**Hand-over after the customer visit: vertical steam autoclave on casters**

Teaching and hospital laboratories want a top-loading steriliser that they can roll between rooms. Expect 600 a year.

**Load**
- Eighteen 1 L bottles (101 mm across, 225 mm tall), up to 14 kg in all, lifted out in lots of no more than 12 kg.
- Or one culture vessel, 250 mm across, 540 mm tall, 14 kg.

**Work**
- Saturated steam at 121 and 134 °C. From cold to 121 °C within 30 minutes, without ware.
- Supply: one 220 V single-phase circuit, fused at 25 A.
- Starting dry or boiling dry must do no harm.
- Every vessel is tested at 1.5 times its relief pressure.
- Drain and steam outlets take hose of 13 mm bore.
- No copper alloy may touch water or steam. Users wipe with ethanol.

**Handling**
- Loading edge no higher than 1000 mm.
- Passes an 800 mm doorway with its cord stowed.
- 70 kg empty, since some sites carry it up steps.
- The lid lifts with one hand, 60 N at most, and stays open by itself.
- It closes without tools, with no more than 4 N m on anything the user turns.
- Nothing that holds the lid may come free while steam still pushes on it.
- Stands on a 5° ramp with the lid open. Takes a 50 N lean on the open lid, and a 150 N shove against a door sill.
- Cabinet sides below 60 °C in a 35 °C room.

**Maker**
A mid-sized metal fabricator with cutting, forming, welding and machining in house, and the usual outside suppliers of castings, forgings, mouldings, extrusions, springs, coatings, circuit boards and catalogue parts.

The designer's answer:

**What eighteen bottles ask of the chamber**

In two layers the bottles stand nine and nine. Eight round a ninth need a circle of 3.61 × 101 = 365 mm. My basket is 368 mm inside. Its foot is a wire ring 394 mm across, so a 400 mm bore centres it with 3 mm to spare all round. The foot also passes outside the rim of the basket below, so the two stack. One layer of eighteen bottles would need a 491 mm basket. That widens the lid's seal from 432 to about 555 mm and raises the steam's push on it by two thirds. Two layers win.

The baskets stack 496 mm high. The culture vessel sets the depth: from load plate to mouth I have 601 mm.

Steam at 134 °C stands at about 2.0 bar gauge. I allow 2.3 bar in work and set the safety valve at 2.6, so the test is at 3.9 bar. The shell is 2 mm 304. Its hoop stress at relief is 0.26 × 201 / 2 = 26 MPa, far below 304's yield of about 205 MPa. The bottom is dished, 3 mm thick, with a 12 mm plate welded into its middle. That plate gives flat seats and thread depth for heaters, sensors and drain.

Water boils in the chamber itself. A separate boiler would be a second pressure vessel on a machine that must be light. About 6 L covers the level electrode and about 10 L reaches the load plate. I estimate 45 kg of heated steel, so warming takes (10 × 4.19 + 45 × 0.5) × 101 = 6.5 MJ. At 4.5 kW that is 24 minutes; 3 kW would need 36. Three 1.5 kW heaters draw 4500 / 220 = 20.5 A, which the 25 A circuit carries.

**Holding down 38 kN by hand**

At relief pressure, steam on the 432 mm seal pushes with 38 kN. A single screw in a yoke is quick to use, but the yoke spans 474 mm and sees 38 × 0.474 / 4 = 4.5 kN m. At 150 MPa that is a bar 60 × 55 mm, or 12 kg. I take swing bolts on a 237 mm radius instead, at 6.4 kN each for six.

The M12 thread has 84 mm² and sees 75 MPa. The 10 mm pins are the tighter place. With the load taken at mid-lug, six bolts bend them to about 560 MPa in the test; five would bend them to about 670, too near the 725 or so at which 17-4PH in condition H1150 yields. So it is six.

A flat gasket that must be preloaded against the steam would need about 0.2 × 6.4 kN × 12 mm = 15 N m a nut. That is too much for fingers. So the silicone ring has a lip that steam presses onto the flange, and the nuts only squeeze its heel 1.5 mm before the lid ring stands metal to metal. I estimate 0.6 kN a nut, or about 1.4 N m, and 3 N m once it is snug. Wire loops give the grip, 78 mm wide over their silicone sleeves. Bare, I estimate their sides at about 70 °C during a run, too hot to hold. Each nut carries a nickel silver washer that turns with it on the lid's fork, outside the steam.

Each fork on the lid has a 2 mm rim round the washer. If all six nuts are slackened evenly under pressure, the lid follows them up, the washers stay inside their rims, and steam escapes past the lip. A single nut isn't caught in this way, since the other five hold the lid down while it clears its rim. Without pressure, five turns lift the washer 8.75 mm, well over the rim.

A flat lid would need about 10 mm of plate, 10 kg, to stay below yield in the test. A 3 mm dome of 480 mm radius weighs 3.3 kg. With ring, forks and fittings the lid comes to about 11.6 kg. Lifting that off and finding a place for it is no one-hand job, so it is hinged. The grip lies 529 mm from the hinge pin and the centre of mass 246 mm, which gives 114 × 246 / 529 = 53 N. Slots in the lid's ears let it rise 4 mm, so it can settle level on its gasket. It opens 110°, past its balance point, until tails on its ears meet the flange.

**Everything else in the corners**

A round vessel in a cabinet 500 × 520 mm leaves four corners. Breaker, contactor and supply stand on an aluminium chassis at the front right, behind the control panel. The relay's heat sink stands at the front left over air slots, and the exhaust valve at the rear right. An electrics bay beside the vessel, 200 mm wide, would bring the width with the cord coiled at the side from about 700 to 900 mm, and it would miss the doorway when pushed by its handle.

The relay drops about 1.1 V at 20.5 A, so 23 W. At 0.85 K/W the heat sink runs about 20 K above the air. The level electrode ends 11 mm above the heaters, and a 170 °C cut-out has its bulb tied to one of them. Either drops both poles through the contactor.

A jacket of foil-faced glass felt, 20 mm thick, covers 450 mm of the shell and leaves 27 mm of air to the side walls, or 10 mm at their seam flanges. Air enters through the base and leaves through slots in the back and holes in the right side. A sponge trim on the deck's hole slides on the flange's hub as the vessel grows.

**Making 600 a year**

Press tools for a dome hardly pay at this number, so dome and bottom are spun. The shell is rolled and seam-welded. Flange and lid ring are rolled from flat bar and turned. Cabinet, brackets and load plate are laser-cut, and bent where they need it. Gasket and drain knob are pressed, since simple moulds suffice. The loops' sleeves are cut from silicone hose, slit, and glued on after welding. Heaters, valves, gauge, castors and switches are bought. All fittings that touch water are stainless.

The vessel is welded first, then gets heaters, level electrode, cut-out bulb, deck, jacket and Pt100. It is bolted to the base by three legs, after the heat sink. Drain, exhaust and chassis follow, then the rear panel and wiring, the front panel, control box and castors. Swing bolts, load plate, baskets, lid and nuts come last. A cover in the back reaches the pipework later.

**Against the note**

- Bottles and culture vessel: met. A full basket weighs about 10 kg. A 225 mm bottle clears the bail's rests by 1.5 mm, and the 540 mm vessel has 61 mm over it.
- Steam at 121 and 134 °C: pressure and power allow it; to be tested with a load.
- 30 minutes to 121 °C: 24 before losses and air purging; to be tested.
- 25 A circuit: met, 20.5 A.
- Dry start or boiling dry: two cut-outs, though both act through one contactor; to be tested. The control board also switches off the relay when the electrode runs dry, in case the contactor welds shut.
- Test at 1.5 times relief: shell and pins pass on paper. Twist of the flange and lid ring is to be tested, at 3.9 bar.
- 13 mm hose: met, both outlets end in barbs 14.4 mm across, which grip a 13 mm bore.
- No copper alloy in water or steam: met. Vessel, pipes and valves are stainless, and the gauge is bought with a stainless tube and socket, since condensate would stand in the usual copper alloy ones.
- Ethanol: steel and silicone stand it; the polycarbonate windows, rocker and lamp lens are to be tested.
- Loading edge: met, 891 mm.
- Doorway: met, about 700 mm with the cord coiled at the side.
- 70 kg: missed. It weighs 82 kg. Solid turned rings and a 1.1 kg heat sink are part of the price of a stiff closure and a cool relay. With a hinge pin that pulls out by hand, and a stay and damper that unhook from the lid, lid and baskets could go up the steps separately, leaving 82 − 11.6 − 2 × 3 = 64.4 kg, and 5.6 kg for lock, stay and damper: will the buyer take that?
- Lid force: 53 N as drawn; with cover, lock and damper to be tested. It stays open by its weight alone. There is no stay or damper, so a pull past balance lets it fall shut. Once it has slid along its slots I expect it to rest nearer 117°. A stay must latch it open against the 50 N lean, and a damper, good for (114 + 15) × 0.246 = 32 N m with cover and lock on the lid, must let it sink slowly from any angle and not hinder the lift.
- No tools, 4 N m: the nuts are turned by hand, at an estimated 3, and the drain at 1; to be tested.
- Nothing frees under steam: missed. One nut at a time can be undone, and its bolt swung out, while the others still hold the lid. No lock senses pressure, so the user must still read the gauge and open the vent. A lock that the chamber's pressure holds shut, and without which the heaters stay off, must keep all six bolts in their forks, and the nuts on them, as long as steam pushes on the lid. None of the changes asked for in this list is in the model below yet, and they hold up its release, as does the buyer's answer on weight.
- 5° ramp, lid open: tipping is met. At 117° the open lid shifts the centre of mass 45 mm to the left, where the wheel line is 193 mm out. Even with that centre as high as 900 mm, the ramp takes only 79 of the remaining 148 mm. With water and load aboard, the castors' brakes must hold (82 + 10 + 14) × 9.81 × sin 5° = 91 N; that isn't shown, and is to be tested before release.
- 50 N lean: missed. At 117° the lid rests 30° past balance, so 114 × 246 × sin 30° / 529 = 27 N at the grip starts it shutting, and the stay that must hold it is still to be worked out. Tipping on a level floor is met, 71 N m against 119. Throwing the lid onto its stop is to be tested.
- 150 N shove: met, 121 N m against 158.
- Sides below 60 °C: to be tested. The lid itself is bare and hot; it is lifted by its grip. The nuts are hot too, below their loops' sleeves. The lid must get an insulating cover. Its shape round the valves and the lock is still to be worked out, as the vent's lever passes only 6 mm above the dome; cover and lock may add (60 − 53) × 529 / 246 = 15 N to the lid.

design.py (build123d, millimetres) builds the pieces and their assembly, and ends with product, the parts list, where each made piece names the folder of its shop programs. Its other words: bodies: what moves as one, the first standing still; joins: how the copies of a body hold; joints: a tree, each at 0 in the pose drawn; stops: copies that meet at the end of a range; followers: pushed along until they touch; springs: their two ends; cables: drawn only; order: each copy with the way it comes from, and how far; show: about six seconds of the product at work; carries: the load of its use; yearly: how many are made in a year; spec: the ratings, loads, sizes and flows of such a product; harnesses: wires and cables with their ends, holds and runs, cut to length. Part 1 of 3:

FILE: design.py
"""Vertical steam autoclave, 75 L, with six swing bolts."""
from math import asin, cos, degrees, radians, sin, sqrt, tan

from build123d import *


VOLTS, WATTS, BAR, CELSIUS = 220, 4500, 2.3, 134
DESIGN_BAR = 2.6  # the vessel's allowable pressure, at which the safety valve opens; BAR is the highest in work

# Cabinet
CAB_W, CAB_D, CAB_Z, DECK_Z = 500, 520, 90, 855
SHEET, DECK_LIP, DECK_PLAY = 1, 15, 0.4
DECK_HOLE = 432  # passes the vessel's legs and bosses
FOOT_LIP, SEAM_LIP, SEAM_Z = 18, 18, 220  # the panels' inward flanges
SEAM_X, SEAM_BOLT_Z, SEAM_STUD_ZS = 240, 240, (420, 610, 800)  # the front half hooks on studs of the rear half, and is bolted to it
SEAM_STUD, KEYHOLE = (5, 3.5, 7), (4.2, 8)  # shank, neck and head; slot and eye
BASE_T, BASE_RIM = 3, 25
BASE_Z = CAB_Z + SHEET
BASE_TOP = BASE_Z + BASE_T
PANEL_TOP = DECK_Z - SHEET - 0.2  # the deck's bends rest on it
VENT_Y, VENT_Z, VENT_D, VENT_ROWS, VENT_STEP = 128, 730, 5.5, 8, (16, 9)
AIR_SLOT, SLOT_STEP, SLOT_COUNT, COVER_SLOTS, SLOT_Z = (4, 100), 14, 24, 17, 760  # in the back
HATCH, HATCH_Z, COVER, COVER_PITCH = (250, 170), 210, (296, 196), (274, 130)  # service opening in the back
STIFFENER_T, STIFFENER_Z, STIFFENER_LIP = 3, (797, 851), 25  # behind the push handle
TRIM_R, TRIM_GRIP, TRIM_Z = 207.3, 8, (-7, 2.5)  # on the edge of the deck's hole
KEEPER_L, KEEPER_W, KEEPER_H = 300, 14, 12  # under the deck
CLINCH = {3: (4.2, 6.3, 1.5), 4: (5.4, 7.9, 2), 6: (8.7, 11, 4)}  # self-clinching nuts: hole, body, height
TOOTHED = {4: (4.3, 8, 0.5), 5: (5.3, 10, 0.6), 6: (6.4, 11, 0.7), 14: (15, 24, 1)}  # DIN 6798: bore, outside, thickness
PANEL_SCREWS = [*[(x, y) for x in (-238, 238) for y in (25, 150)], *[(x, 248) for x in range(-160, 161, 80)]]  # of the rear half, mirrored in front
DECK_SCREW_X, DECK_SCREW_Z = 170, 846  # through the rear lip
HANDLE_X, HANDLE_Z, HANDLE_SPAN, HANDLE_OFF, HANDLE_D = -80, 806, 238, 45, 25
END_H, END_R, END_NOSE, END_FOOT, END_SCREW, END_SOCKET = 30, 12, 11, (12, 40), 23, 8  # the ends splay out to their feet
CASTOR_X, CASTOR_Y, WHEEL_D, WHEEL_W, TRAIL = 218, 222, 75, 26, 25
CASTOR_TURNS = (-110, -104, -104, -104)
PEDAL_PIN, PEDAL_DOWN = (24, 0, -10), 17  # trodden down, the pedal presses 0.3 into the tyre

# Vessel
BORE_R, SHELL_T, SHELL_H, SHELL_Z = 200, 2, 600, 270
HEAD_T, CROWN_R, KNUCKLE_R, SKIRT, HEAD_FLAT = 3, 400, 40, 12, 88  # torispherical bottom
KNUCKLE_Z = SHELL_Z - SKIRT
CROWN_Z = KNUCKLE_Z + sqrt((CROWN_R - KNUCKLE_R) ** 2 - (BORE_R - KNUCKLE_R) ** 2)
FLOOR_Z = CROWN_Z - sqrt(CROWN_R**2 - HEAD_FLAT**2)
PLATE_D, PLATE_T = 160, 12  # carries heaters, sensors and drain
HEATER_SEAL = (14, 22, 1.5)  # hard fibre: it takes the nut's full torque
PLATE_Z, HEATER_Z = FLOOR_Z - PLATE_T, FLOOR_Z + HEATER_SEAL[2]
HEATER_TURNS, GLAND_AT, HEATER_H, HEATER_D = (30, 150, 270), (52, 20), 48, 8.5
HEATER_BENDS = [(92, 112, HEATER_H), (160, 45, HEATER_H)]
CAPILLARY_AT, BOND_AT = (0, 58), (56, -32)
BULB_D, BULB_SPAN, BULB_TIES, CAPILLARY_D = 4, (30, 85), (40, 75), 1.5  # along the top of a heater, from its first bend
LIMITER_AT = (-180, 200)  # x and height in the back wall
LEVEL_AT, LEVEL_Z = (0, 31), 255  # the electrode's tip stands 11 above the heaters
LEG_TURNS, LEG_T, LEG_IN, LEG_OUT, LEG_FOOT = (60, 180, 300), 4, 155, 210, 34
LEG_HOLES = [(168, -23), (197, -23)]
BOSS_D, BOSS_L, SHELL_HOLE, DOME_HOLE = 23.8, 14, 24.2, 24
EXHAUST_BOSS, GAUGE_BOSS = (43, 325), (-35, 818)  # angle and height
JACKET_T, JACKET_Z, JACKET_H, BAND_ZS = 20, 345, 450, (400, 740)
G14, G12 = (13.157, 1.337), (20.955, 1.814)  # ISO 228 pipe threads G1/4 and G1/2: diameter, pitch

# Closure
RING_R, NECK_R = 223, 219
FLANGE_Z, FLANGE_H, LAND_H = 860, 26, 5
HUB_R, HUB_H = 210, 20  # keeps the bolts from twisting the flange
SHELL_SEAT = SHELL_Z + SHELL_H - FLANGE_Z
LID_Z, LID_H, NECK_H = FLANGE_Z + FLANGE_H + LAND_H, 31, 6  # drawn down, the lid's ring stands on the flange
LID_TOP = LID_Z + LID_H
GROOVE_IN, GROOVE_OUT, GROOVE_H, LIP_ROOM = 210, 216, 12, 7
SQUEEZE, LIP_R, LIP_SET = 1.5, 202.5, 2  # of the gasket's heel; its lip's tip, and how far the flange bends it
BEAD, BEAD_Z = 0.6, 8  # an undercut in the groove keeps the gasket in the open lid
DOME_R, DOME_T, DOME_RIM = 480, 3, 205
DOME_SEAT = 1.5  # a step in the ring centres the dome for welding
DOME_H = DOME_R - sqrt(DOME_R**2 - DOME_RIM**2)
VALVE_R, VALVE_Z, VALVE_TURNS = 77, 969, (50, 170, 290)
BOLT_R, BOLT_D, BOLT_PITCH, BOLT_L, BOLT_PLAIN = 237, 12, 1.75, 91, 40
BOLT_TURNS = range(0, 360, 60)
EYE_D, EYE_W, PIN_D, PIN_PLAY = 24, 14, 10, 0.3
PIN_Z = FLANGE_Z + FLANGE_H / 2
LUG_T, LUG_GAP, LUG_OUT, FORK_SLOT = 15, 15, 14, 13
FORK_W, FORK_H, FORK_OUT = LUG_GAP + 2 * LUG_T, LID_H - NECK_H, 16
FORK_LIP, FORK_SEAT = 2, 29  # a rim round the washer keeps a tightened bolt in its fork
WASHER_D, WASHER_H, SPIGOT_D, SPIGOT_H, SPIGOT_PRESS = 28, 6, 18, 5, 0.05
BARREL_D, BARREL_TOP, FLUTE_W = 26, 33, 6.2
LOOP_WIRE, LOOP_SLEEVE, LOOP_FOOT, LOOP_R, LOOP_FACING, NUT_TURNS = 6, 2, 10, 17.5, 21, 5
GRIP_TURN, GRIP_R, GRIP_D, GRIP_L, GRIP_ROD, ARM_T = -30, 283, 28, 116, 10, 4
GRIP_Z = LID_TOP - FORK_H / 2
HINGE_TURN, HINGE_R, HINGE_Z, HINGE_PIN, LID_OPEN = GRIP_TURN + 180, 246, 908, 12, 110
EAR_T, EAR_R, LID_EAR_Y, FIXED_EAR_Y, EAR_SLOT = 8, 14, 16, 24.5, (-4, 1.5)
CLIPS = {PIN_D: (8, 16, 1), HINGE_PIN: (9, 18.5, 1.1)}  # DIN 6799: groove, outside, thickness
PIN_SPANS, PIN_END = {PIN_D: FORK_W + 1, HINGE_PIN: 2 * (FIXED_EAR_Y + EAR_T) + 1}, 3

# Load plate and baskets
RACK_D, RACK_T, RACK_Z, LEDGE_D, LEDGE_L = 396, 2, 290, 8, 14
LEDGE_TURNS = range(30, 360, 60)  # clear of the shell's seam
BASKET_R, BASKET_H, BASKET_T, FLOOR_T, BASKET_WIRE = 185, 240, 0.8, 1.2, 6
BASKET_COLUMNS, BASKET_ROWS, BASKET_SLOT = 64, range(45, 200, 47), (6, 40)
SIEVE_HOLE, SIEVE_R, FLOOR_PITCH, RACK_PITCH, FINGER_HOLE = 6, 172, 14, 20, 20
BAIL_SLOT, BAIL_REACH, REST_L, REST_D = 6.5, 160, 32, 6
BAIL_Z = BASKET_H - BAIL_SLOT / 2
REST_Z = BAIL_Z - (BASKET_WIRE + REST_D) / 2
FOOT_R, FOOT_WIRE = 195, 4  # the bore centres the foot, which goes round the rim of the basket below
BASKET_ZS = (RACK_Z + FOOT_WIRE, RACK_Z + FOOT_WIRE + BASKET_H + BASKET_WIRE)

# Plumbing
PIPE_D, PIPE_BEND, PIPE_WALL, HOSE_D = 12, 25, 1, 6
SOCKET, NUT_END = 14, 30  # where a pipe ends and where it leaves its fitting
DRAIN_X, DRAIN_Y, DRAIN_Z, DRAIN_TURN, OUTLET_Y = 207, -75, 135, -30, 90
EXHAUST_R, EXHAUST_Z, CORD_Y, CORD_Z, CORD_D = 280, 186, 228, 140, 12
TEE_L, TEE_BRANCH, PROBE_L = 44, 20, 35  # the Pt100 stands in the chamber's air outlet
TAIL_HOLE, TAIL_WASHER = 26, (21.2, 32, 1.5)  # the wall's holes leave the pipework 2.5 of play
EXHAUST_X, EXHAUST_Y = EXHAUST_R * cos(radians(EXHAUST_BOSS[0])), EXHAUST_R * sin(radians(EXHAUST_BOSS[0]))
WALL_X = CAB_W / 2 - SHEET
KNOB_D, KNOB_H, KNOB_HUB, KNOB_X, SQUARE = 70, 28, 25, 255, 8
BRACKET_T, BRACKET_X, BRACKET_HOLES = 3, DRAIN_X + 15, [(-36, -24), (-36, 24)]

# Control panel: places are (x from its middle, height)
BOX_X, BOX_Z, BOX_W, BOX_H, BOX_D = 152, 602, 108, 426, 20
FACE_Y = -CAB_D / 2 - BOX_D
FILM_T, FILM_W, FILM_H = 0.5, 92, 410
BOX_SCREW_Z, BOX_SCREW_Y, CLEAT_T, CLEAT_W = 134, 11, 1.5, 13.5
OPENING, OPENING_Z, GAUGE_HOLE = (78, 294), 544, 65  # in the front panel
HOOD_L, HOOD_GAP, SPONGE_T = 104, 2.2, 3  # under the control box's top rim
GAUGE_Z, GAUGE_D, GAUGE_BACK = 765, 70, 32
DISPLAY_ZS, DISPLAY = (701, 679), (52, 18)
OVAL_KEYS, ROUND_KEYS, OVAL_KEY, ROUND_KEY = [(-19, 634), (19, 634)], [(0, 644), (0, 624)], (17, 11), 11
ROCKER_AT, LAMP_AT, BREAKER_Z = (-22, 576), (22, 576), 445
BOARD_W, BOARD_H, BOARD_T, BOARD_Z, STANDOFF = 76, 112, 1.6, 662, 10
BOARD_HOLES = [(x, z) for x in (-33, 33) for z in (-50, 50)]
BOARD_Y = FACE_Y + STANDOFF + BOARD_T
PLUGS = {"J1": (14, -50), "J2": (-19.5, -50), "J3": (-5, -50)}  # machine, sensors and lamp, on the board's back

# Power switch: in each pole a sprung plunger snaps over the ridge of the contact blade, and bridges it to the fixed contact
ROCKER_PIN, ROCKER_THROW, ROCKER_WELL, POLE_XS = (0, 0, 1.1), 16, 15.5, (-5.5, 5.5)
TAB_W, TAB_T, TAB_END, CONTACT_TAB = 6.3, 0.8, -26, -10  # push-on tabs 6.3 x 0.8 (IEC 61210)
SLEEVE_D, SLEEVE_BORE, SLEEVE_END, SPRING_SEAT = 5, 3.1, 10, 1.5  # here and below, depths count from the rocker's pin
PLUNGER_D, PLUNGER_BORE, PLUNGER_TOP, NOSE_AT = 3, 2.5, 3.5, 12.5
SPRING_WIRE, SPRING_D, SPRING_FREE, SPRING_RATE = 0.3, 2.4, 16, 0.5
RIDGE_SLOPE, RIDGE_R, RIDGE_W, CONTACT_AT = 20, 0.3, 3, 11.2

# Electrics chassis: places are (x, height), but those of its bolts in the base (x, y)
CHASSIS_Y, CHASSIS_X0, CHASSIS_X1, CHASSIS_TOP, CHASSIS_T, CHASSIS_LIP = -207.5, 112, 231, 700, 3, 32
CHASSIS_BOLTS, ROOF_SCREWS = [(135, -186), (190, -186)], [(BOX_X - 22, 719), (BOX_X + 22, 719)]
RAIL_L, RAIL_SCREWS, CONTACTOR_X, FUSE_X = 96, (-32, 32), BOX_X + 26.8, BOX_X - 21.8
SUPPLY_AT, SUPPLY_PITCH, GROMMET_AT = (199, 250), 55, (165, 135)
BASE_STUDS, REAR_STUD = [(188, -232), (140, -232), (-190, 80)], (80, 170)  # earth: x, y in the base; y, height in the left wall
CHASSIS_STUD, FRONT_STUD, BOX_STUD = (150, 515), (199, 620), (135, 520)  # earth: x, height
BASE_TIES = {"cord rear": (165, 130, 90), "cord front": (165, -120, 90), "heater corner": (50, -232, 0), "heater": (-10, -205, 90), "relay": (-75, -170, 0),
             "control corner": (60, -208, 0), "control": (20, -150, 90), "relay control": (-150, -130, 0), "valve": (125, 70, 90),
             "limiter": (-110, 120, 90)}  # x, y, angle of the bundle
CHASSIS_TIES = {"cord low": (165, 195), "cord high": (165, 325), "heater": (142, 180), "supply high": (196, 505), "supply low": (190, 380),
                "12 V high": (211, 525), "12 V low": (211, 360), "control high": (118, 520), "control middle": (118, 380), "control low": (118, 170),
                "hose": (212, 675)}

# The relay's heat sink stands in the front left corner, over air slots in the base
SINK_AT, SINK_W, SINK_L, SINK_H, SINK_SPINE, FINS, FIN_T = (-168, -192, 195), 120, 160, 60, 8, 12, 2.5
RELAY_PITCH, SINK_PITCH, SINK_SCREW_Z = 47.6, 86, 130
SINK_BOLTS, SINK_AIR = [(SINK_AT[0] - 35, -170), (SINK_AT[0] + 35, -170)], (-140, -218)

UP = (Align.CENTER, Align.CENTER, Align.MIN)
CUT = Mode.SUBTRACT


def polar(r, turn, z=0):
    return Vector(r * cos(radians(turn)), r * sin(radians(turn)), z)


def ring_x(y):
    """How far out the rings' skin lies, y beside a radius."""
    return sqrt(RING_R**2 - y**2)


def rod(d, z0, z1, mode=Mode.ADD):
    with Locations((0, 0, z0)):
        Cylinder(d / 2, z1 - z0, align=UP, mode=mode)


def hexagon(flats, z0, z1):
    corners = [polar(flats / sqrt(3), turn, z0) for turn in range(0, 360, 60)]
    add(Solid.extrude(Face(Wire.make_polygon(corners)), (0, 0, z1 - z0)))


def revolved(*section):
    with BuildPart() as part:
        with BuildSketch(Plane.XZ):
            Polygon(*section, align=None)
        revolve(axis=Axis.Z)
    return part.part


def swept(path, d, wall=0):
    with BuildPart() as part:
        with BuildSketch(Plane(path @ 0, z_dir=path % 0)):
            Circle(d / 2)
            if wall:
                Circle(d / 2 - wall, mode=CUT)
        sweep(path=path)
    return part.part


def bent_path(points, radius):
    with BuildLine() as path:
        FilletPolyline(*points, radius=radius)
    return path.wire()


def folded(corner, out, up, length, height, t, wider=0):
    """A right-angled flange with an inner radius of t. The sheet runs along out to the outside corner and rises along up."""
    plane = Plane(corner, x_dir=out, z_dir=Vector(out).cross(Vector(up)))
    with BuildPart() as part:
        with BuildSketch(plane):
            with Locations((-2 * t, 2 * t)):
                Circle(2 * t)
                Circle(t, mode=CUT)
                Rectangle(2 * t, 2 * t, align=(Align.MIN, Align.MAX), mode=Mode.INTERSECT)
        extrude(amount=length / 2, both=True)
        with BuildSketch(plane):
            with Locations((0, 2 * t)):
                Rectangle(t, height - 2 * t, align=(Align.MAX, Align.MIN))
        extrude(amount=length / 2 + wider, both=True)
    return part.part


def tray(w, d, h, t, way, shut=False):
    """Its outer face lies on z = 0; the four rims point up (way 1) or down (-1). If shut, the rims along x lap over the others."""
    with BuildPart() as part:
        with BuildSketch():
            Rectangle(w - 4 * t, d - 4 * t)
        extrude(amount=way * t)
        for s in (-1, 1):
            add(folded((s * w / 2, 0, 0), (s, 0, 0), (0, 0, way), d - 4 * t, h, t, shut * (t - 0.2)))
            add(folded((0, s * d / 2, 0), (0, s, 0), (0, 0, way), w - 4 * t, h, t, shut * 2 * t))
    return part.part


# ---------------------------------------------------------------- vessel

def make_shell():
    with BuildPart() as shell:
        rod(2 * (BORE_R + SHELL_T), 0, SHELL_H)
        rod(2 * BORE_R, 0, SHELL_H, CUT)
        for turn, z in (EXHAUST_BOSS, GAUGE_BOSS):
            with Locations(radial(BORE_R, turn, z - SHELL_Z)):
                Cylinder(SHELL_HOLE / 2, 20, mode=CUT)
    return shell.part


def head_skin(t):
    """The bottom's section from the centre hole to the rim, t outside its inner face."""
    slope = asin((BORE_R - KNUCKLE_R) / (CROWN_R - KNUCKLE_R))
    flat = (sqrt((CROWN_R + t) ** 2 - (CROWN_Z - FLOOR_Z + t) ** 2), -t)
    knuckle = ((CROWN_R + t) * sin(slope), CROWN_Z - FLOOR_Z - (CROWN_R + t) * cos(slope))
    with BuildLine() as skin:
        Line((PLATE_D / 2 + 0.1, -t), flat)
        RadiusArc(flat, knuckle, -CROWN_R - t)
        RadiusArc(knuckle, (BORE_R + t, KNUCKLE_Z - FLOOR_Z), -KNUCKLE_R - t)
        Line((BORE_R + t, KNUCKLE_Z - FLOOR_Z), (BORE_R + t, SHELL_Z - FLOOR_Z))
    return skin.wire()


def make_bottom():
    inner, outer = head_skin(0), head_skin(HEAD_T)
    with BuildPart() as bottom:
        with BuildSketch(Plane.XZ):
            with BuildLine():
                add([inner, outer])
                Line(inner @ 0, outer @ 0)
                Line(inner @ 1, outer @ 1)
            make_face()
        revolve(axis=Axis.Z)
    return bottom.part


GLAND_PLACES = [Rot(0, 0, turn) * Pos(GLAND_AT[0], s * GLAND_AT[1]) for turn in HEATER_TURNS for s in (-1, 1)]
GLANDS = [at.position for at in GLAND_PLACES]
BLIND_DEPTH = 9


def make_heater_plate():
    with BuildPart() as plate:
        rod(PLATE_D, 0, PLATE_T)
        rod(G12[0], 0, PLATE_T, CUT)  # drain, G1/2
        with Locations(CAPILLARY_AT, LEVEL_AT):
            rod(G14[0], 0, PLATE_T, CUT)
        with Locations(*GLANDS):
            rod(14.5, 0, PLATE_T, CUT)  # M14 glands
        with Locations(BOND_AT):
            rod(4, 0, BLIND_DEPTH - 2, CUT)
            rod(3.3, 0, BLIND_DEPTH, CUT)
    return plate.part


FLANGE_OUTSIDE = [(HUB_R - 3, -HUB_H), (HUB_R, -2), (HUB_R + 2, 0), (RING_R - 1, 0), (RING_R, 1), (RING_R, FLANGE_H - 1), (RING_R - 1, FLANGE_H),
                  (NECK_R, FLANGE_H), (NECK_R, FLANGE_H + LAND_H)]
SEAT_R = BORE_R + SHELL_T + 0.25
FLANGE_INSIDE = [(SEAT_R + 1, -HUB_H), (SEAT_R, 3 - HUB_H), (SEAT_R, SHELL_SEAT), (BORE_R, SHELL_SEAT),
                 (BORE_R, FLANGE_H + LAND_H - 1), (BORE_R + 1, FLANGE_H + LAND_H)]


def make_flange():
    """The shell goes 30 into it, and is welded at the seat and at the hub's end."""
    return revolved(*FLANGE_OUTSIDE, *reversed(FLANGE_INSIDE))


def make_boss():
    with BuildPart() as boss:
        rod(BOSS_D, -BOSS_L, 0)
        chamfer(boss.edges().sort_by(Axis.Z)[-1], 1)
        rod(G14[0], -BOSS_L, 0, CUT)
    return boss.part


def make_lug():
    """In the plane of the bolt's swing, about the pin."""
    back = BOLT_R - ring_x(LUG_GAP / 2)
    with BuildPart() as lug:
        with BuildSketch() as outline:
            with Locations(((LUG_OUT - back) / 2, 0)):
                Rectangle(LUG_OUT + back, FLANGE_H)
            fillet(outline.vertices().group_by(Axis.X)[-1], 2)
            Circle((PIN_D + PIN_PLAY) / 2, mode=CUT)
        extrude(amount=LUG_T / 2, both=True)
    return lug.part


def make_fixed_ear():
    root, low = ring_x(FIXED_EAR_Y) - HINGE_R, FLANGE_Z - HINGE_Z
    with BuildPart() as ear:
        with BuildSketch() as outline:
            Polygon((root, low), (EAR_R, low), (EAR_R, EAR_R), (-EAR_R, EAR_R), (-EAR_R, low + FLANGE_H + 4), (root, low + FLANGE_H), align=None)
            fillet([*outline.vertices().group_by(Axis.Y)[-1], outline.vertices().group_by(Axis.Y)[0].sort_by(Axis.X)[-1]], EAR_R - 1)
            Circle((HINGE_PIN + PIN_PLAY) / 2, mode=CUT)
        extrude(amount=EAR_T / 2, both=True)
    return ear.part


def make_leg():
    """Stands radially under the bottom; its origin lies on the vessel's axis."""
    skin = head_skin(HEAD_T)
    with BuildPart() as leg:
        with BuildSketch(Plane.XZ):
            with Locations((LEG_IN, BASE_TOP - FLOOR_Z + 2 * LEG_T)):
                Rectangle(LEG_OUT - LEG_IN, KNUCKLE_Z - 15 - BASE_TOP - 2 * LEG_T, align=Align.MIN)
            with BuildLine():
                add(skin)
                Polyline(skin @ 1, (0, (skin @ 1).Y), skin @ 0)
            make_face(mode=CUT)
        extrude(amount=LEG_T / 2, both=True)
        add(folded(((LEG_IN + LEG_OUT) / 2, LEG_T / 2, BASE_TOP - FLOOR_Z), (0, 0, -1), (0, -1, 0), LEG_OUT - LEG_IN, LEG_FOOT + LEG_T / 2, LEG_T))
        with Locations(*[(x, y, BASE_TOP - FLOOR_Z) for x, y in LEG_HOLES]):
            rod(7, 0, LEG_T, CUT)
    return leg.part


def make_jacket():
    with BuildPart() as jacket:
        with BuildSketch(Plane.XZ):
            with Locations((BORE_R + SHELL_T, 0)):
                Rectangle(JACKET_T, JACKET_H, align=Align.MIN)
        revolve(axis=Axis.Z, revolution_arc=180)
    return jacket.part


# ---------------------------------------------------------------- lid and clamps

LID_SECTION = [(BORE_R, LIP_ROOM), (GROOVE_IN, LIP_ROOM), (GROOVE_IN, GROOVE_H), (GROOVE_OUT + BEAD, GROOVE_H), (GROOVE_OUT + BEAD, BEAD_Z),
               (GROOVE_OUT, BEAD_Z), (GROOVE_OUT, 0), (NECK_R, 0), (NECK_R, NECK_H),
               (RING_R - 1, NECK_H), (RING_R, NECK_H + 1), (RING_R, LID_H - 1), (RING_R - 1, LID_H),
               (DOME_RIM + 1, LID_H), (DOME_RIM + 1, LID_H - DOME_SEAT), (BORE_R, LID_H - DOME_SEAT)]


def make_lid_ring():
    return revolved(*LID_SECTION)


def make_gasket():
    """Drawn free; it fills two thirds of its room. The lip lands first, and steam presses it on the flange and the heel on the groove's wall."""
    inner, outer = GROOVE_IN, GROOVE_OUT
    head = [(inner, GROOVE_H), (outer, GROOVE_H), (outer + BEAD, GROOVE_H - 1), (outer + BEAD, BEAD_Z), (outer, BEAD_Z)]
    heel = [(outer, 0), (outer - 1.5, -SQUEEZE), (outer - 3, -SQUEEZE), (inner + 1, 0)]
    return revolved(*head, *heel, (inner - 1, 0), (LIP_R, -LIP_SET), (LIP_R - 0.5, 1 - LIP_SET), (inner, 2.5))


def make_dome():
    """Its origin is the crown's inner face."""
    with BuildPart() as dome:
        with BuildSketch(Plane.XZ):
            with Locations((0, -DOME_R)):
                Circle(DOME_R + DOME_T)
                Circle(DOME_R, mode=CUT)
                Polygon((0, 0), (2 * DOME_RIM, 2 * (DOME_R - DOME_H)), (0, 2 * DOME_R), align=None, mode=Mode.INTERSECT)
        revolve(axis=Axis.Z)
        with Locations(*[polar(VALVE_R, turn) for turn in VALVE_TURNS]):
            Cylinder(DOME_HOLE / 2, 40, mode=CUT)
    return dome.part


def make_fork():
    with BuildPart() as fork:
        with BuildSketch(Plane.XY.offset(FORK_LIP)) as outline:
            with Locations((FORK_OUT, 0)):
                Rectangle(40, FORK_W, align=(Align.MAX, Align.CENTER))
            with Locations((-BOLT_R, 0)):
                Circle(RING_R, mode=CUT)
            with Locations((20 - BOLT_D / 2 - 0.05, 0)):
                SlotOverall(40, FORK_SLOT, mode=CUT)  # the bolt stands against its root
            fillet(outline.vertices().group_by(Axis.X)[-1], 1.5)
        extrude(amount=-FORK_H - FORK_LIP)
        with BuildSketch():
            with Locations((-FORK_SEAT / 2, 0)):
                SlotCenterToCenter(FORK_SEAT, FORK_SEAT)
        extrude(amount=FORK_LIP, mode=CUT)
    return fork.part


def make_lid_ear():
    """Its tail meets the flange when the lid is open; the slot lets the lid seat level and be drawn down."""
    root, top, low, tail_r = ring_x(LID_EAR_Y) - HINGE_R, LID_TOP - HINGE_Z, EAR_SLOT[0] - HINGE_PIN, 6
    tail = Vector(root + tail_r, PIN_Z + 3 - HINGE_Z).rotate(Axis.Z, LID_OPEN)
    with BuildPart() as ear:
        with BuildSketch():
            Polygon((root, top - FORK_H), (-EAR_R / 2, low), (EAR_R / 2, low), tail + polar(tail_r, -83), tail + polar(tail_r, 60), (EAR_R / 2, top), (root, top), align=None)
            with Locations(tail):
                Circle(tail_r)
            with Locations((0, sum(EAR_SLOT) / 2)):
                SlotCenterToCenter(EAR_SLOT[1] - EAR_SLOT[0], HINGE_PIN + PIN_PLAY, rotation=90, mode=CUT)
        extrude(amount=EAR_T / 2, both=True)
    return ear.part


def make_grip_arm():
    with BuildPart() as arm:
        with BuildSketch():
            Circle(FORK_H / 2)
            Rectangle(GRIP_R - ring_x(GRIP_L / 2), FORK_H, align=(Align.MAX, Align.CENTER))
            Circle(3.3, mode=CUT)
        extrude(amount=ARM_T / 2, both=True)
    return arm.part


def make_grip():
    with BuildPart() as grip:
        Cylinder(GRIP_D / 2, GRIP_L - 1)
        chamfer(grip.edges().filter_by(GeomType.CIRCLE), 2)
        Hole(GRIP_ROD / 2 + 0.1)
    return grip.part


ROD_TAP, ROD_DRILL = 12, 16


def make_grip_rod():
    with BuildPart() as bar:
        Cylinder(GRIP_ROD / 2, GRIP_L)
        with Locations(*bar.faces().filter_by(Axis.Z)):
            Hole(3, ROD_TAP)
            Hole(2.5, ROD_DRILL)
    return bar.part


def make_swing_bolt():
    with BuildPart() as bolt:
        Sphere(EYE_D / 2)
        Box(EYE_D, EYE_W, EYE_D, mode=Mode.INTERSECT)
        rod(BOLT_D, 0, BOLT_L)
        chamfer(bolt.edges().sort_by(Axis.Z)[-1], 1.5)
        Cylinder((PIN_D + 0.1) / 2, EYE_D, rotation=(90, 0, 0), mode=CUT)
    return bolt.part


def make_pin(d):
    groove, _, clip = CLIPS[d]
    end = PIN_SPANS[d] / 2 + clip + PIN_END
    with BuildPart() as pin:
        rod(d, -end, end)
        chamfer(pin.edges().filter_by(GeomType.CIRCLE), 0.5)
        with Locations(*[(0, 0, s * (PIN_SPANS[d] + clip) / 2) for s in (-1, 1)]):
            Cylinder(d / 2, clip + 0.05, mode=CUT)
            Cylinder(groove / 2, clip + 0.05)
    return pin.part


def make_bolt_pin():
    return make_pin(PIN_D)


def make_hinge_pin():
    return make_pin(HINGE_PIN)


def make_nut_barrel():
    with BuildPart() as barrel:
        rod(BARREL_D, WASHER_H, BARREL_TOP)
        chamfer(barrel.edges().sort_by(Axis.Z)[-1], 1)
        rod(SPIGOT_D + SPIGOT_PRESS, WASHER_H - SPIGOT_H, WASHER_H)  # knurled
        chamfer(barrel.edges().sort_by(Axis.Z)[0], 0.5)
        rod(BOLT_D, 0, BARREL_TOP, CUT)
        with BuildSketch(Plane.XY.offset(LOOP_FOOT)):  # seats of the loop's legs
            with GridLocations(BARREL_D + 10, 0, 2, 1):
                SlotCenterToCenter(10, FLUTE_W)
        extrude(amount=BARREL_TOP, mode=CUT)
    return barrel.part


def loop_path():
    with BuildLine() as path:
        leg = Line((BARREL_D / 2, LOOP_FOOT), (BARREL_D / 2, LOOP_FOOT + 8))
        knee = JernArc(leg @ 1, leg % 1, 9, -60)
        rise = Line(knee @ 1, knee @ 1 + (knee % 1) * 9)
        bow = JernArc(rise @ 1, rise % 1, LOOP_R, 150)
        mirror(about=Plane.YZ)
        Line(bow @ 1, (-(bow @ 1).X, (bow @ 1).Y))
    return Rot(90, 0, 0) * path.wire()


def make_nut_loop():
    return swept(loop_path(), LOOP_WIRE)


def make_loop_sleeve():
    """Silicone hose, slit and glued round the loop's bow; it keeps the hot wire off the hand."""
    with BuildLine() as bow:
        add(loop_path().edges().sort_by(Axis.Z)[-3:])
    return swept(bow.wire(), LOOP_WIRE + 2 * LOOP_SLEEVE, LOOP_SLEEVE - 0.05)


def make_thrust_washer():
    with BuildPart() as washer:
        rod(WASHER_D, 0, WASHER_H)
        chamfer(washer.edges().sort_by(Axis.Z)[0], 0.5)
        rod(SPIGOT_D, 0, WASHER_H, CUT)
    return washer.part


# ---------------------------------------------------------------- load plate and baskets

def sieve(pitch):
    """Steam holes in staggered rows, too fine for tubes, caps and tips."""
    n = int(SIEVE_R / pitch) + 2
    grid = [Vector(pitch * (i + j % 2 / 2), pitch * j * sqrt(3) / 2) for i in range(-n, n + 1) for j in range(-n, n + 1)]
    with Locations(*[at for at in grid if at.length < SIEVE_R]):
        Circle(SIEVE_HOLE / 2, mode=CUT)


def make_load_plate():
    with BuildPart() as plate:
        with BuildSketch():
            Circle(RACK_D / 2)
            sieve(RACK_PITCH)
            Circle(FINGER_HOLE / 2, mode=CUT)
        extrude(amount=-RACK_T)
    return plate.part


def make_plate_rest():
    with BuildPart() as rest:
        rod(LEDGE_D, -LEDGE_L, 0)
    return rest.part


def make_basket_wall():
    with BuildPart() as wall:
        rod(2 * BASKET_R, FLOOR_T, BASKET_H)
        rod(2 * (BASKET_R - BASKET_T), 0, BASKET_H, CUT)
        with Locations(*[radial(BASKET_R, (n + 0.5) * 360 / BASKET_COLUMNS, z) for n in range(BASKET_COLUMNS) for z in BASKET_ROWS]):
            Box(BASKET_SLOT[1], BASKET_SLOT[0], 6, mode=CUT)
        with Locations((0, 0, BAIL_Z)):
            Box(3 * BASKET_R, BAIL_SLOT, BAIL_SLOT, mode=CUT)  # the rim closes these over the bail's ends
    return wall.part


def make_basket_floor():
    with BuildPart() as floor:
        with BuildSketch():
            Circle(FOOT_R + 1)
            sieve(FLOOR_PITCH)
        extrude(amount=FLOOR_T)
    return floor.part


def make_basket_rim():
    with BuildPart() as rim:
        Torus(BASKET_R - BASKET_T / 2, BASKET_WIRE / 2)
    return rim.part


def make_basket_foot():
    with BuildPart() as foot:
        Torus(FOOT_R, FOOT_WIRE / 2)
    return foot.part


BAIL_END, BAIL_HEAD = BASKET_R + 5, (9, 2.5)


def bail_path():
    side = [(BAIL_END, 0), (BASKET_R - 20, 0), (55, BAIL_REACH)]
    return bent_path(side + [(-x, y) for x, y in reversed(side)], 12)


def make_bail():
    with BuildPart() as bail:
        add(swept(bail_path(), BASKET_WIRE))
        with GridLocations(2 * BAIL_END - BAIL_HEAD[1], 0, 2, 1):
            Cylinder(BAIL_HEAD[0] / 2, BAIL_HEAD[1], rotation=(0, 90, 0))
    return bail.part


def make_bail_rest():
    with BuildPart() as rest:
        rod(REST_D, -REST_L, 0)
    return rest.part


# ---------------------------------------------------------------- cabinet

def tie_slots(z0, z1):
    """Two slots that leave a bridge for a cable tie round a bundle along x."""
    with Locations((0, -5, z0), (0, 5, z0)):
        Box(7, 4, z1 - z0, align=UP, mode=CUT)


CASTORS = [(-CASTOR_X, -CASTOR_Y), (CASTOR_X, -CASTOR_Y), (CASTOR_X, CASTOR_Y), (-CASTOR_X, CASTOR_Y)]
FOOT_BOLTS = [tuple((Rot(0, 0, turn) * Pos(x, y)).position)[:2] for turn in LEG_TURNS for x, y in LEG_HOLES] + CHASSIS_BOLTS + SINK_BOLTS
SKIRT_SCREWS = [(x, s * y) for s in (1, -1) for x, y in PANEL_SCREWS]
BRACKET_SCREWS = [(BRACKET_X + x, DRAIN_Y + y) for x, y in BRACKET_HOLES]


def make_base():
    with BuildPart() as base:
        add(tray(CAB_W - 3 * SHEET, CAB_D - 3 * SHEET, BASE_RIM, BASE_T, 1))
        for places, d in ((CASTORS, 15), (FOOT_BOLTS, CLINCH[6][0]), (SKIRT_SCREWS + BRACKET_SCREWS, CLINCH[4][0]), (BASE_STUDS, 5)):
            with Locations(*places):
                rod(d, 0, BASE_T, CUT)
        with GridLocations(20, 0, 7, 1):  # air comes in here, and a leak runs out
            Box(8, 120, 3 * BASE_T, mode=CUT)
        with Locations(SINK_AIR), GridLocations(20, 0, 4, 1):
            Box(8, 36, 3 * BASE_T, mode=CUT)
        with Locations(*[Location((x, y), turn) for x, y, turn in BASE_TIES.values()]):
            tie_slots(0, BASE_T)
    return base.part


def cabinet_half(s):
    """The front (s = -1) or the rear (1) of the cabinet; heights are from the floor."""
    t, y, low, top = SHEET, s * CAB_D / 2, CAB_Z + 2 * SHEET, PANEL_TOP
    seam_top = top - KEEPER_H - 3
    with BuildPart() as half:
        with Locations((0, y - s * t / 2, low)):
            Box(CAB_W - 4 * t, t, top - low, align=UP)
        add(folded((0, y, CAB_Z), (0, 0, -1), (0, -s, 0), CAB_W - 4 * t, FOOT_LIP, t))
        for x in (-CAB_W / 2, CAB_W / 2):
            add(folded((x, y, (low + top) / 2), Vector(x, 0, 0).normalized(), (0, -s, 0), top - low, CAB_D / 2 - 2 * t, t))
            add(folded((x, y / 2 - s * (FOOT_LIP / 2 - 0.5), CAB_Z), (0, 0, -1), Vector(-x, 0, 0).normalized(), CAB_D / 2 - FOOT_LIP - 3, FOOT_LIP, t))
            add(folded((x, 0, (SEAM_Z + seam_top) / 2), (0, -s, 0), Vector(-x, 0, 0).normalized(), seam_top - SEAM_Z, SEAM_LIP, t))
        with Locations((t / 2 - CAB_W / 2, 0, 0), (CAB_W / 2 - t / 2, 0, 0)):
            with Locations((0, s * 1.6, low)):
                Box(t, 3, SEAM_Z - low, align=UP)  # below the seam's flange the walls butt
            with Locations((0, 0, SEAM_Z - t / 2)):
                Box(t, 5 * t, t, mode=CUT)
        with Locations(*[(x, s * y, CAB_Z) for x, y in PANEL_SCREWS]):
            rod(5, 0, t, CUT)
        with BuildSketch(Plane.YZ.offset(WALL_X)):
            with Locations(*[(s * VENT_Y + (i - j) * VENT_STEP[0], VENT_Z + (i + j + 1 - VENT_ROWS) * VENT_STEP[1])
                             for i in range(VENT_ROWS) for j in range(VENT_ROWS)]):
                Circle(VENT_D / 2)
        extrude(amount=t, mode=CUT)
    return half.part


SEAM_BOLTS = [(x, SEAM_BOLT_Z) for x in (-SEAM_X, SEAM_X)]
SEAM_STUDS = [(x, z) for x in (-SEAM_X, SEAM_X) for z in SEAM_STUD_ZS]
COVER_SCREWS = [(i * COVER_PITCH[0] / 2, HATCH_Z + k * COVER_PITCH[1] / 2) for i in (-1, 1) for k in (-1, 1)]
HANDLE_SCREWS = [HANDLE_X + s * (HANDLE_SPAN / 2 + END_SCREW) for s in (-1, 1)]


def make_front_panel():
    with BuildPart() as panel:
        add(cabinet_half(-1))
        with BuildSketch(Plane.XZ.offset(CAB_D / 2)):
            with Locations((BOX_X, OPENING_Z)):
                RectangleRounded(*OPENING, 3)
            with Locations((BOX_X, GAUGE_Z)):
                Circle(GAUGE_HOLE / 2)
            with Locations(*ROOF_SCREWS):
                Circle(2.5)
            with Locations(*[(x, HANDLE_Z) for x in HANDLE_SCREWS]):
                Circle(3.5)
            with Locations(FRONT_STUD):
                Circle(2.5)
        extrude(amount=-SHEET, mode=CUT)
        with BuildSketch(Plane.XZ):  # the studs enter the keyholes before the panel is lifted into the deck
            with Locations(*[(x, z + DECK_LIP / 2) for x, z in SEAM_STUDS]):
                SlotCenterToCenter(DECK_LIP + 2, KEYHOLE[0], rotation=90)
            with Locations(*[(x, z + DECK_LIP) for x, z in SEAM_STUDS]):
                Circle(KEYHOLE[1] / 2)
            with Locations(*SEAM_BOLTS):
                Circle(CLINCH[4][0] / 2)
        extrude(amount=SHEET, mode=CUT)
        with Locations(sideways(WALL_X, DRAIN_Y, DRAIN_Z)):
            rod(KNOB_HUB_D + 6, 0, SHEET, CUT)
    return panel.part


def make_stiffener():
    """Spot-welded behind the push handle; it takes the push to the cabinet's corners. Its front lies on y = 0."""
    t, (low, top), length = STIFFENER_T, STIFFENER_Z, 2 * WALL_X - 6
    with BuildPart() as angle:
        with Locations((0, t / 2, low)):
            Box(length, t, top - low - 2 * t, align=UP)
        add(folded((0, 0, top), (0, 0, 1), (0, 1, 0), length, STIFFENER_LIP, t))
        with Locations(*[facing(x, t, HANDLE_Z) for x in HANDLE_SCREWS]):
            rod(7, 0, t, CUT)
    return angle.part


def make_rear_panel():
    with BuildPart() as panel:
        add(cabinet_half(1))
        with Locations(sideways(WALL_X, OUTLET_Y, DRAIN_Z), sideways(WALL_X, EXHAUST_Y, EXHAUST_Z)):
            rod(TAIL_HOLE, 0, SHEET, CUT)
        with Locations(sideways(WALL_X, CORD_Y, CORD_Z)):
            rod(25.4, 0, SHEET, CUT)  # M25 gland
        with Locations(sideways(-CAB_W / 2, *REAR_STUD)):
            rod(5, 0, SHEET, CUT)
        for places, d in ((SEAM_STUDS, SEAM_STUD[0]), (SEAM_BOLTS, 5)):
            with Locations(*[facing(x, SHEET, z) for x, z in places]):
                rod(d, 0, SHEET, CUT)
        with BuildSketch(Plane.XZ.offset(-CAB_D / 2)):
            with Locations((0, HATCH_Z)):
                RectangleRounded(*HATCH, 5)
            with Locations(*COVER_SCREWS, (-DECK_SCREW_X, DECK_SCREW_Z), (DECK_SCREW_X, DECK_SCREW_Z)):
                Circle(CLINCH[4][0] / 2)
            with Locations(LIMITER_AT):
                Circle(5.2)
            with Locations((0, SLOT_Z)), GridLocations(SLOT_STEP, 0, SLOT_COUNT, 1):
                Rectangle(*AIR_SLOT)
        extrude(amount=SHEET, mode=CUT)
    return panel.part


def make_service_cover():
    with BuildPart() as cover:
        with BuildSketch():
            RectangleRounded(*COVER, 5)
            with GridLocations(*COVER_PITCH, 2, 2):
                Circle(2.5, mode=CUT)
            with GridLocations(SLOT_STEP, 0, COVER_SLOTS, 1):
                Rectangle(*AIR_SLOT, mode=CUT)
        extrude(amount=SHEET)
    return cover.part


DECK_W, DECK_D = CAB_W + 2 * (SHEET + DECK_PLAY), CAB_D + 2 * (SHEET + DECK_PLAY)


def make_deck():
    with BuildPart() as deck:
        add(tray(DECK_W, DECK_D, DECK_LIP, SHEET, -1))
        rod(DECK_HOLE, -SHEET, 0, CUT)
        with Locations(*[facing(s * DECK_SCREW_X, DECK_D / 2, DECK_SCREW_Z - DECK_Z) for s in (-1, 1)]):
            rod(4.5, 0, SHEET, CUT)
    return deck.part


def make_deck_seal():
    """Drawn free. It stands above the deck as a rim, and its bulb slides on the flange's hub as the vessel grows."""
    edge, back, (low, high) = DECK_HOLE / 2, DECK_HOLE / 2 + TRIM_GRIP, TRIM_Z
    return revolved((TRIM_R, -1), (TRIM_R, -4), (TRIM_R + 2, low), (edge, low), (back, -4), (back, -SHEET), (edge, -SHEET), (edge, 0), (back, 0),
                    (back, high), (HUB_R, high))


def make_keeper():
    """Spot-welded under the deck; the side walls stand between it and the deck's lip."""
    with BuildPart() as keeper:
        with Locations((-2 * SHEET, 0, 0)):
            Box(KEEPER_W - 2 * SHEET, KEEPER_L, SHEET, align=(Align.MAX, Align.CENTER, Align.MAX))
        add(folded((0, 0, 0), (1, 0, 0), (0, 0, -1), KEEPER_L, KEEPER_H, SHEET))
    return keeper.part


END_TAP, END_DRILL = 13, 17


def make_handle_end():
    """The right-hand end, about the bar's axis; turned over, it is the left-hand one."""
    with BuildPart() as end:
        with BuildSketch() as outline:
            Polygon((0, -END_H / 2), (END_NOSE, -END_H / 2), (END_FOOT[1], HANDLE_OFF), (END_FOOT[0], HANDLE_OFF), (0, END_H / 2), align=None)
            fillet(outline.vertices().group_by(Axis.Y)[0].sort_by(Axis.X)[-1], END_R)
        extrude(amount=END_H / 2, both=True)
        chamfer(end.edges().group_by(Axis.Z)[0] + end.edges().group_by(Axis.Z)[-1], 1)
        with Locations(sideways(0, 0, 0)):
            rod(HANDLE_D + 0.4, 0, END_SOCKET, CUT)
        with Locations(facing(END_SCREW, HANDLE_OFF, 0)):
            rod(6, 0, END_TAP, CUT)
            rod(5, 0, END_DRILL, CUT)
    return end.part


BAR_L, BAR_WALL = HANDLE_SPAN + 2 * END_SOCKET - 0.6, 2


def make_handle_bar():
    with BuildPart() as bar:
        Cylinder(HANDLE_D / 2, BAR_L)
        Hole(HANDLE_D / 2 - BAR_WALL)
    return bar.part


# ---------------------------------------------------------------- control panel and chassis

def panel_cutouts(rocker):
    with Locations((0, -BOX_Z)):
        with Locations((0, GAUGE_Z)):
            Circle(31.5, mode=CUT)
        with Locations(*[(0, z) for z in DISPLAY_ZS]):
            Rectangle(*DISPLAY, mode=CUT)
        with Locations(*OVAL_KEYS):
            SlotOverall(OVAL_KEY[0] + 1, OVAL_KEY[1] + 1, mode=CUT)
        with Locations(*ROUND_KEYS):
            Circle(ROUND_KEY / 2 + 0.5, mode=CUT)
        with Locations(ROCKER_AT):
            Rectangle(22, rocker, mode=CUT)
        with Locations(LAMP_AT):
            Circle(8.15, mode=CUT)
        with Locations((0, BREAKER_Z)):
            Rectangle(37.5, 47, mode=CUT)


def make_control_box():
    with BuildPart() as box:
        add(tray(BOX_W, BOX_H, BOX_D, SHEET, -1, shut=True))
        with BuildSketch() as openings:
            Rectangle(FILM_W, FILM_H)
            panel_cutouts(28.5)
            with Locations(*[(x, z + BOARD_Z - BOX_Z) for x, z in BOARD_HOLES]):
                Circle(2.1, mode=CUT)
            with Locations((BOX_STUD[0] - BOX_X, BOX_STUD[1] - BOX_Z)):
                Circle(2.5, mode=CUT)
        extrude([Face(w) for w in openings.face().inner_wires()], SHEET, dir=(0, 0, -1), mode=CUT)
        with Locations(*[(0, s * BOX_SCREW_Z, BOX_SCREW_Y - BOX_D) for s in (-1, 1)]):
            Cylinder(1.9, 2 * BOX_W, rotation=(0, 90, 0), mode=CUT)
    return box.part


def make_overlay():
    with BuildPart() as film:
        with BuildSketch():
            RectangleRounded(FILM_W, FILM_H, 1)
            panel_cutouts(29.6)
        extrude(amount=FILM_T)
    return film.part


def make_display_window():
    with BuildPart() as window:
        with BuildSketch():
            RectangleRounded(DISPLAY[0] + 7, DISPLAY_ZS[0] - DISPLAY_ZS[1] + DISPLAY[1] + 7, 2)
        extrude(amount=-FILM_T)
    return window.part


CLEAT_L = 2 * BOX_SCREW_Z + 40


def panel_angle(length):
    with BuildPart() as angle:
        with Locations((-2 * CLEAT_T, 0, 0)):
            Box(CLEAT_W - 2 * CLEAT_T, length, CLEAT_T, align=(Align.MAX, Align.CENTER, Align.MIN))
        add(folded((0, 0, 0), (1, 0, 0), (0, 0, 1), length, BOX_D - 4, CLEAT_T))
    return angle.part


def make_cleat():
    """Spot-welded beside the panel's opening; the control box is screwed to its upright leg."""
    with BuildPart() as cleat:
        add(panel_angle(CLEAT_L))
        with Locations(*[(0, s * BOX_SCREW_Z, BOX_SCREW_Y) for s in (-1, 1)]):
            Cylinder(CLINCH[3][0] / 2, 4 * CLEAT_T, rotation=(0, 90, 0), mode=CUT)
    return cleat.part


def make_drip_hood():
    """Spot-welded over the gauge; its sponge seals the control box's top rim, so that a spill runs off down the outside."""
    return panel_angle(HOOD_L)


def make_hood_seal():
    with BuildPart() as seal:
        Box(SPONGE_T, HOOD_L, BOX_D - 4, align=(Align.MIN, Align.CENTER, Align.MIN))
    return seal.part


KEY_H, KEY_SOCKET, STEM_TOP, BRIM_W, BRIM_H = 6, 3, 8.5, 1.5, 2.5
LIP_W, LIP_Z, LIP_T = 3.5, 3.5, 0.4  # a lip round each key bears on the panel's back, also when the key is down

def key(width, height):
    """Half its section, turned round each end and drawn along the sides."""
    r, half = height / 2, (width - height) / 2
    with BuildSketch(Plane.XZ) as section:
        Polygon((0, 0), (r + BRIM_W, 0), (r + BRIM_W, BRIM_H - 0.7), (r + LIP_W, LIP_Z), (r + LIP_W - 0.3, LIP_Z + LIP_T), (r + 1.2, BRIM_H),
                (r, BRIM_H), (r - 0.1, KEY_H), (0, KEY_H), align=None)
        fillet(section.vertices().group_by(Axis.Y)[-1].sort_by(Axis.X)[-1], 1.5)
    with BuildPart() as cap:
        revolve(Pos(half, 0) * Rot(0, 0, -90) * section.sketch, Axis((half, 0), (0, 0, 1)), 180 if half else 360)
        if half:
            extrude(cap.faces().sort_by(Axis.X)[0], half)
            mirror(about=Plane.YZ)
        rod(3.2, 0, KEY_SOCKET, CUT)  # grips the switch's 3.5 stem
    return cap.part


def make_oval_key():
    return key(*OVAL_KEY)


def make_round_key():
    return key(ROUND_KEY, ROUND_KEY)


def make_control_board():
    with BuildPart() as board:
        with BuildSketch():
            Rectangle(BOARD_W, BOARD_H)
            with Locations(*BOARD_HOLES):
                Circle(1.6, mode=CUT)
        extrude(amount=BOARD_T)
    return board.part


RAIL_HOLES = [(BOX_X + x, BREAKER_Z) for x in RAIL_SCREWS]
SUPPLY_HOLES = [(SUPPLY_AT[0], SUPPLY_AT[1] + s * SUPPLY_PITCH / 2) for s in (-1, 1)]


def make_chassis():
    """Its roof keeps a weep of the gauge off the electrics, and is screwed to the front panel. x and heights are the product's; its front face lies on y = 0."""
    t, x0, x1, low, high = CHASSIS_T, CHASSIS_X0 - 6, CHASSIS_X1 - 2 * CHASSIS_T, BASE_TOP + 2 * CHASSIS_T, CHASSIS_TOP - 2 * CHASSIS_T
    front = SHEET - CAB_D / 2 - CHASSIS_Y
    with BuildPart() as chassis:
        with Locations((x0, 0, low)):
            Box(x1 - x0, t, high - low, align=Align.MIN)
        add(folded(((x0 + x1) / 2 + 6, 0, BASE_TOP), (0, 0, -1), (0, 1, 0), x1 - x0 - 12, CHASSIS_LIP, t))
        add(folded((CHASSIS_X1, 0, (low + high) / 2), (1, 0, 0), (0, 1, 0), high - low, CHASSIS_LIP, t))
        add(folded(((x0 + x1) / 2, t, CHASSIS_TOP), (0, 0, 1), (0, -1, 0), x1 - x0, -front - t, t))
        add(folded(((x0 + x1) / 2, front, CHASSIS_TOP - t), (0, -1, 0), (0, 0, 1), x1 - x0, CHASSIS_LIP, t))
        for places, d in ((RAIL_HOLES, CLINCH[4][0]), (SUPPLY_HOLES, 3.5), ([GROMMET_AT], 25), ([CHASSIS_STUD], 5)):
            with Locations(*[facing(x, t, z) for x, z in places]):
                rod(d, 0, t, CUT)
        with Locations(*[facing(x, front + t, z) for x, z in ROOF_SCREWS]):
            rod(CLINCH[4][0], 0, t, CUT)
        with Locations(*[facing(x, t, z) * Rot(0, 0, 90) for x, z in CHASSIS_TIES.values()]):
            tie_slots(0, t)
        with Locations(*[(x, y - CHASSIS_Y, BASE_TOP) for x, y in CHASSIS_BOLTS]):
            rod(7, 0, t, CUT)
    return chassis.part


def make_sink_bracket():
    """Its origin lies on the base, under the heat sink's face."""
    t, width, rise = BRACKET_T, SINK_PITCH + 20, SINK_SCREW_Z - BASE_TOP
    with BuildPart() as bracket:
        with Locations((0, 2 * t, 0)):
            Box(width, 28, t, align=(Align.CENTER, Align.MIN, Align.MIN))
        add(folded((0, 0, 0), (0, -1, 0), (0, 0, 1), width, rise + 10, t))
        with Locations(*[(x - SINK_AT[0], y - SINK_AT[1]) for x, y in SINK_BOLTS]):
            rod(7, 0, t, CUT)
        with Locations(*[facing(s * SINK_PITCH / 2, t, rise) for s in (-1, 1)]):
            rod(5, 0, t, CUT)
    return bracket.part


# ---------------------------------------------------------------- plumbing

BOSS_R = BORE_R + BOSS_L
GAUGE_SEAT_Y = FACE_Y - FILM_T + GAUGE_BACK


def drain_path():
    knee = polar(DRAIN_Y / sin(radians(DRAIN_TURN)), DRAIN_TURN)
    return bent_path([polar(SOCKET, DRAIN_TURN), knee, (DRAIN_X - SOCKET, DRAIN_Y)], PIPE_BEND)


def exhaust_path():
    """Down from the tee, and outward at 45 degrees to the valve."""
    (turn, z), tee_r = EXHAUST_BOSS, BOSS_R + TEE_BRANCH
    top, low = polar(tee_r, turn, z - SOCKET), polar(EXHAUST_R, turn, EXHAUST_Z + SOCKET)
    straight = Vector(0, 0, (top.Z - low.Z - EXHAUST_R + tee_r) / 2)
    return bent_path([top, top - straight, low + straight, low], PIPE_BEND)


def make_drain_pipe():
    return swept(drain_path(), PIPE_D, PIPE_WALL)


def make_exhaust_pipe():
    return swept(exhaust_path(), PIPE_D, PIPE_WALL)


OUTLET_L = OUTLET_Y - DRAIN_Y - 2 * SOCKET


def make_outlet_pipe():
    with BuildPart() as pipe:
        Cylinder(PIPE_D / 2, OUTLET_L)
        Hole(PIPE_D / 2 - PIPE_WALL)
    return pipe.part


def make_valve_bracket():
    t, rise = BRACKET_T, DRAIN_Z - BASE_TOP
    with BuildPart() as bracket:
        with Locations((-t, 0, 0)):
            Box(42, 64, t, align=(Align.MAX, Align.CENTER, Align.MIN))
        add(folded((t, 0, 0), (1, 0, 0), (0, 0, 1), 64, rise + 18, t))
        with Locations(sideways(0, 0, rise)):
            rod(18.5, 0, t, CUT)
        with Locations(*BRACKET_HOLES):
            rod(5, 0, t, CUT)
    return bracket.part


KNOB_WALL, KNOB_SOCKET, KNOB_HUB_D = 4, 9, 24


def knob_counterbore():
    seat = KNOB_SOCKET + KNOB_WALL - KNOB_HUB
    return revolved((0, seat), (5.5, seat), (6.3, KNOB_H), (0, KNOB_H))


def make_drain_knob():
    with BuildPart() as knob:
        Cone(KNOB_D / 2, KNOB_D / 2 - 1, KNOB_H, align=UP)
        fillet(knob.edges().sort_by(Axis.Z)[-1], 4)
        with PolarLocations(KNOB_D / 2 + 9, 8, 22.5):
            Cone(11, 12, KNOB_H, align=UP, mode=CUT)  # finger flutes
        add(revolved((0, 0), (28, 0), (27, KNOB_H - KNOB_WALL), (0, KNOB_H - KNOB_WALL)), mode=CUT)
        add(revolved((0, -KNOB_HUB), (KNOB_HUB_D / 2, -KNOB_HUB), (KNOB_HUB_D / 2 + 1, KNOB_H - KNOB_WALL), (0, KNOB_H - KNOB_WALL)))
        add(knob_counterbore(), mode=CUT)
        rod(4.5, -KNOB_HUB, 0, CUT)
        with BuildSketch(Plane.XY.offset(-KNOB_HUB)):
            Rectangle(SQUARE + 0.4, SQUARE + 0.4)  # takes the valve's square
        extrude(amount=KNOB_SOCKET, taper=1, mode=CUT)
    return knob.part


# ---------------------------------------------------------------- bought: fasteners

def make_screw(d, length, head, high):
    """Pan head with a cross recess."""
    with BuildPart() as screw:
        rod(head, 0, high)
        fillet(screw.edges().sort_by(Axis.Z)[-1], high * 0.6)
        rod(d, -length, 0)
        with Locations((0, 0, high)):
            Box(d, d / 5, high, mode=CUT)
            Box(d / 5, d, high, mode=CUT)
    return screw.part
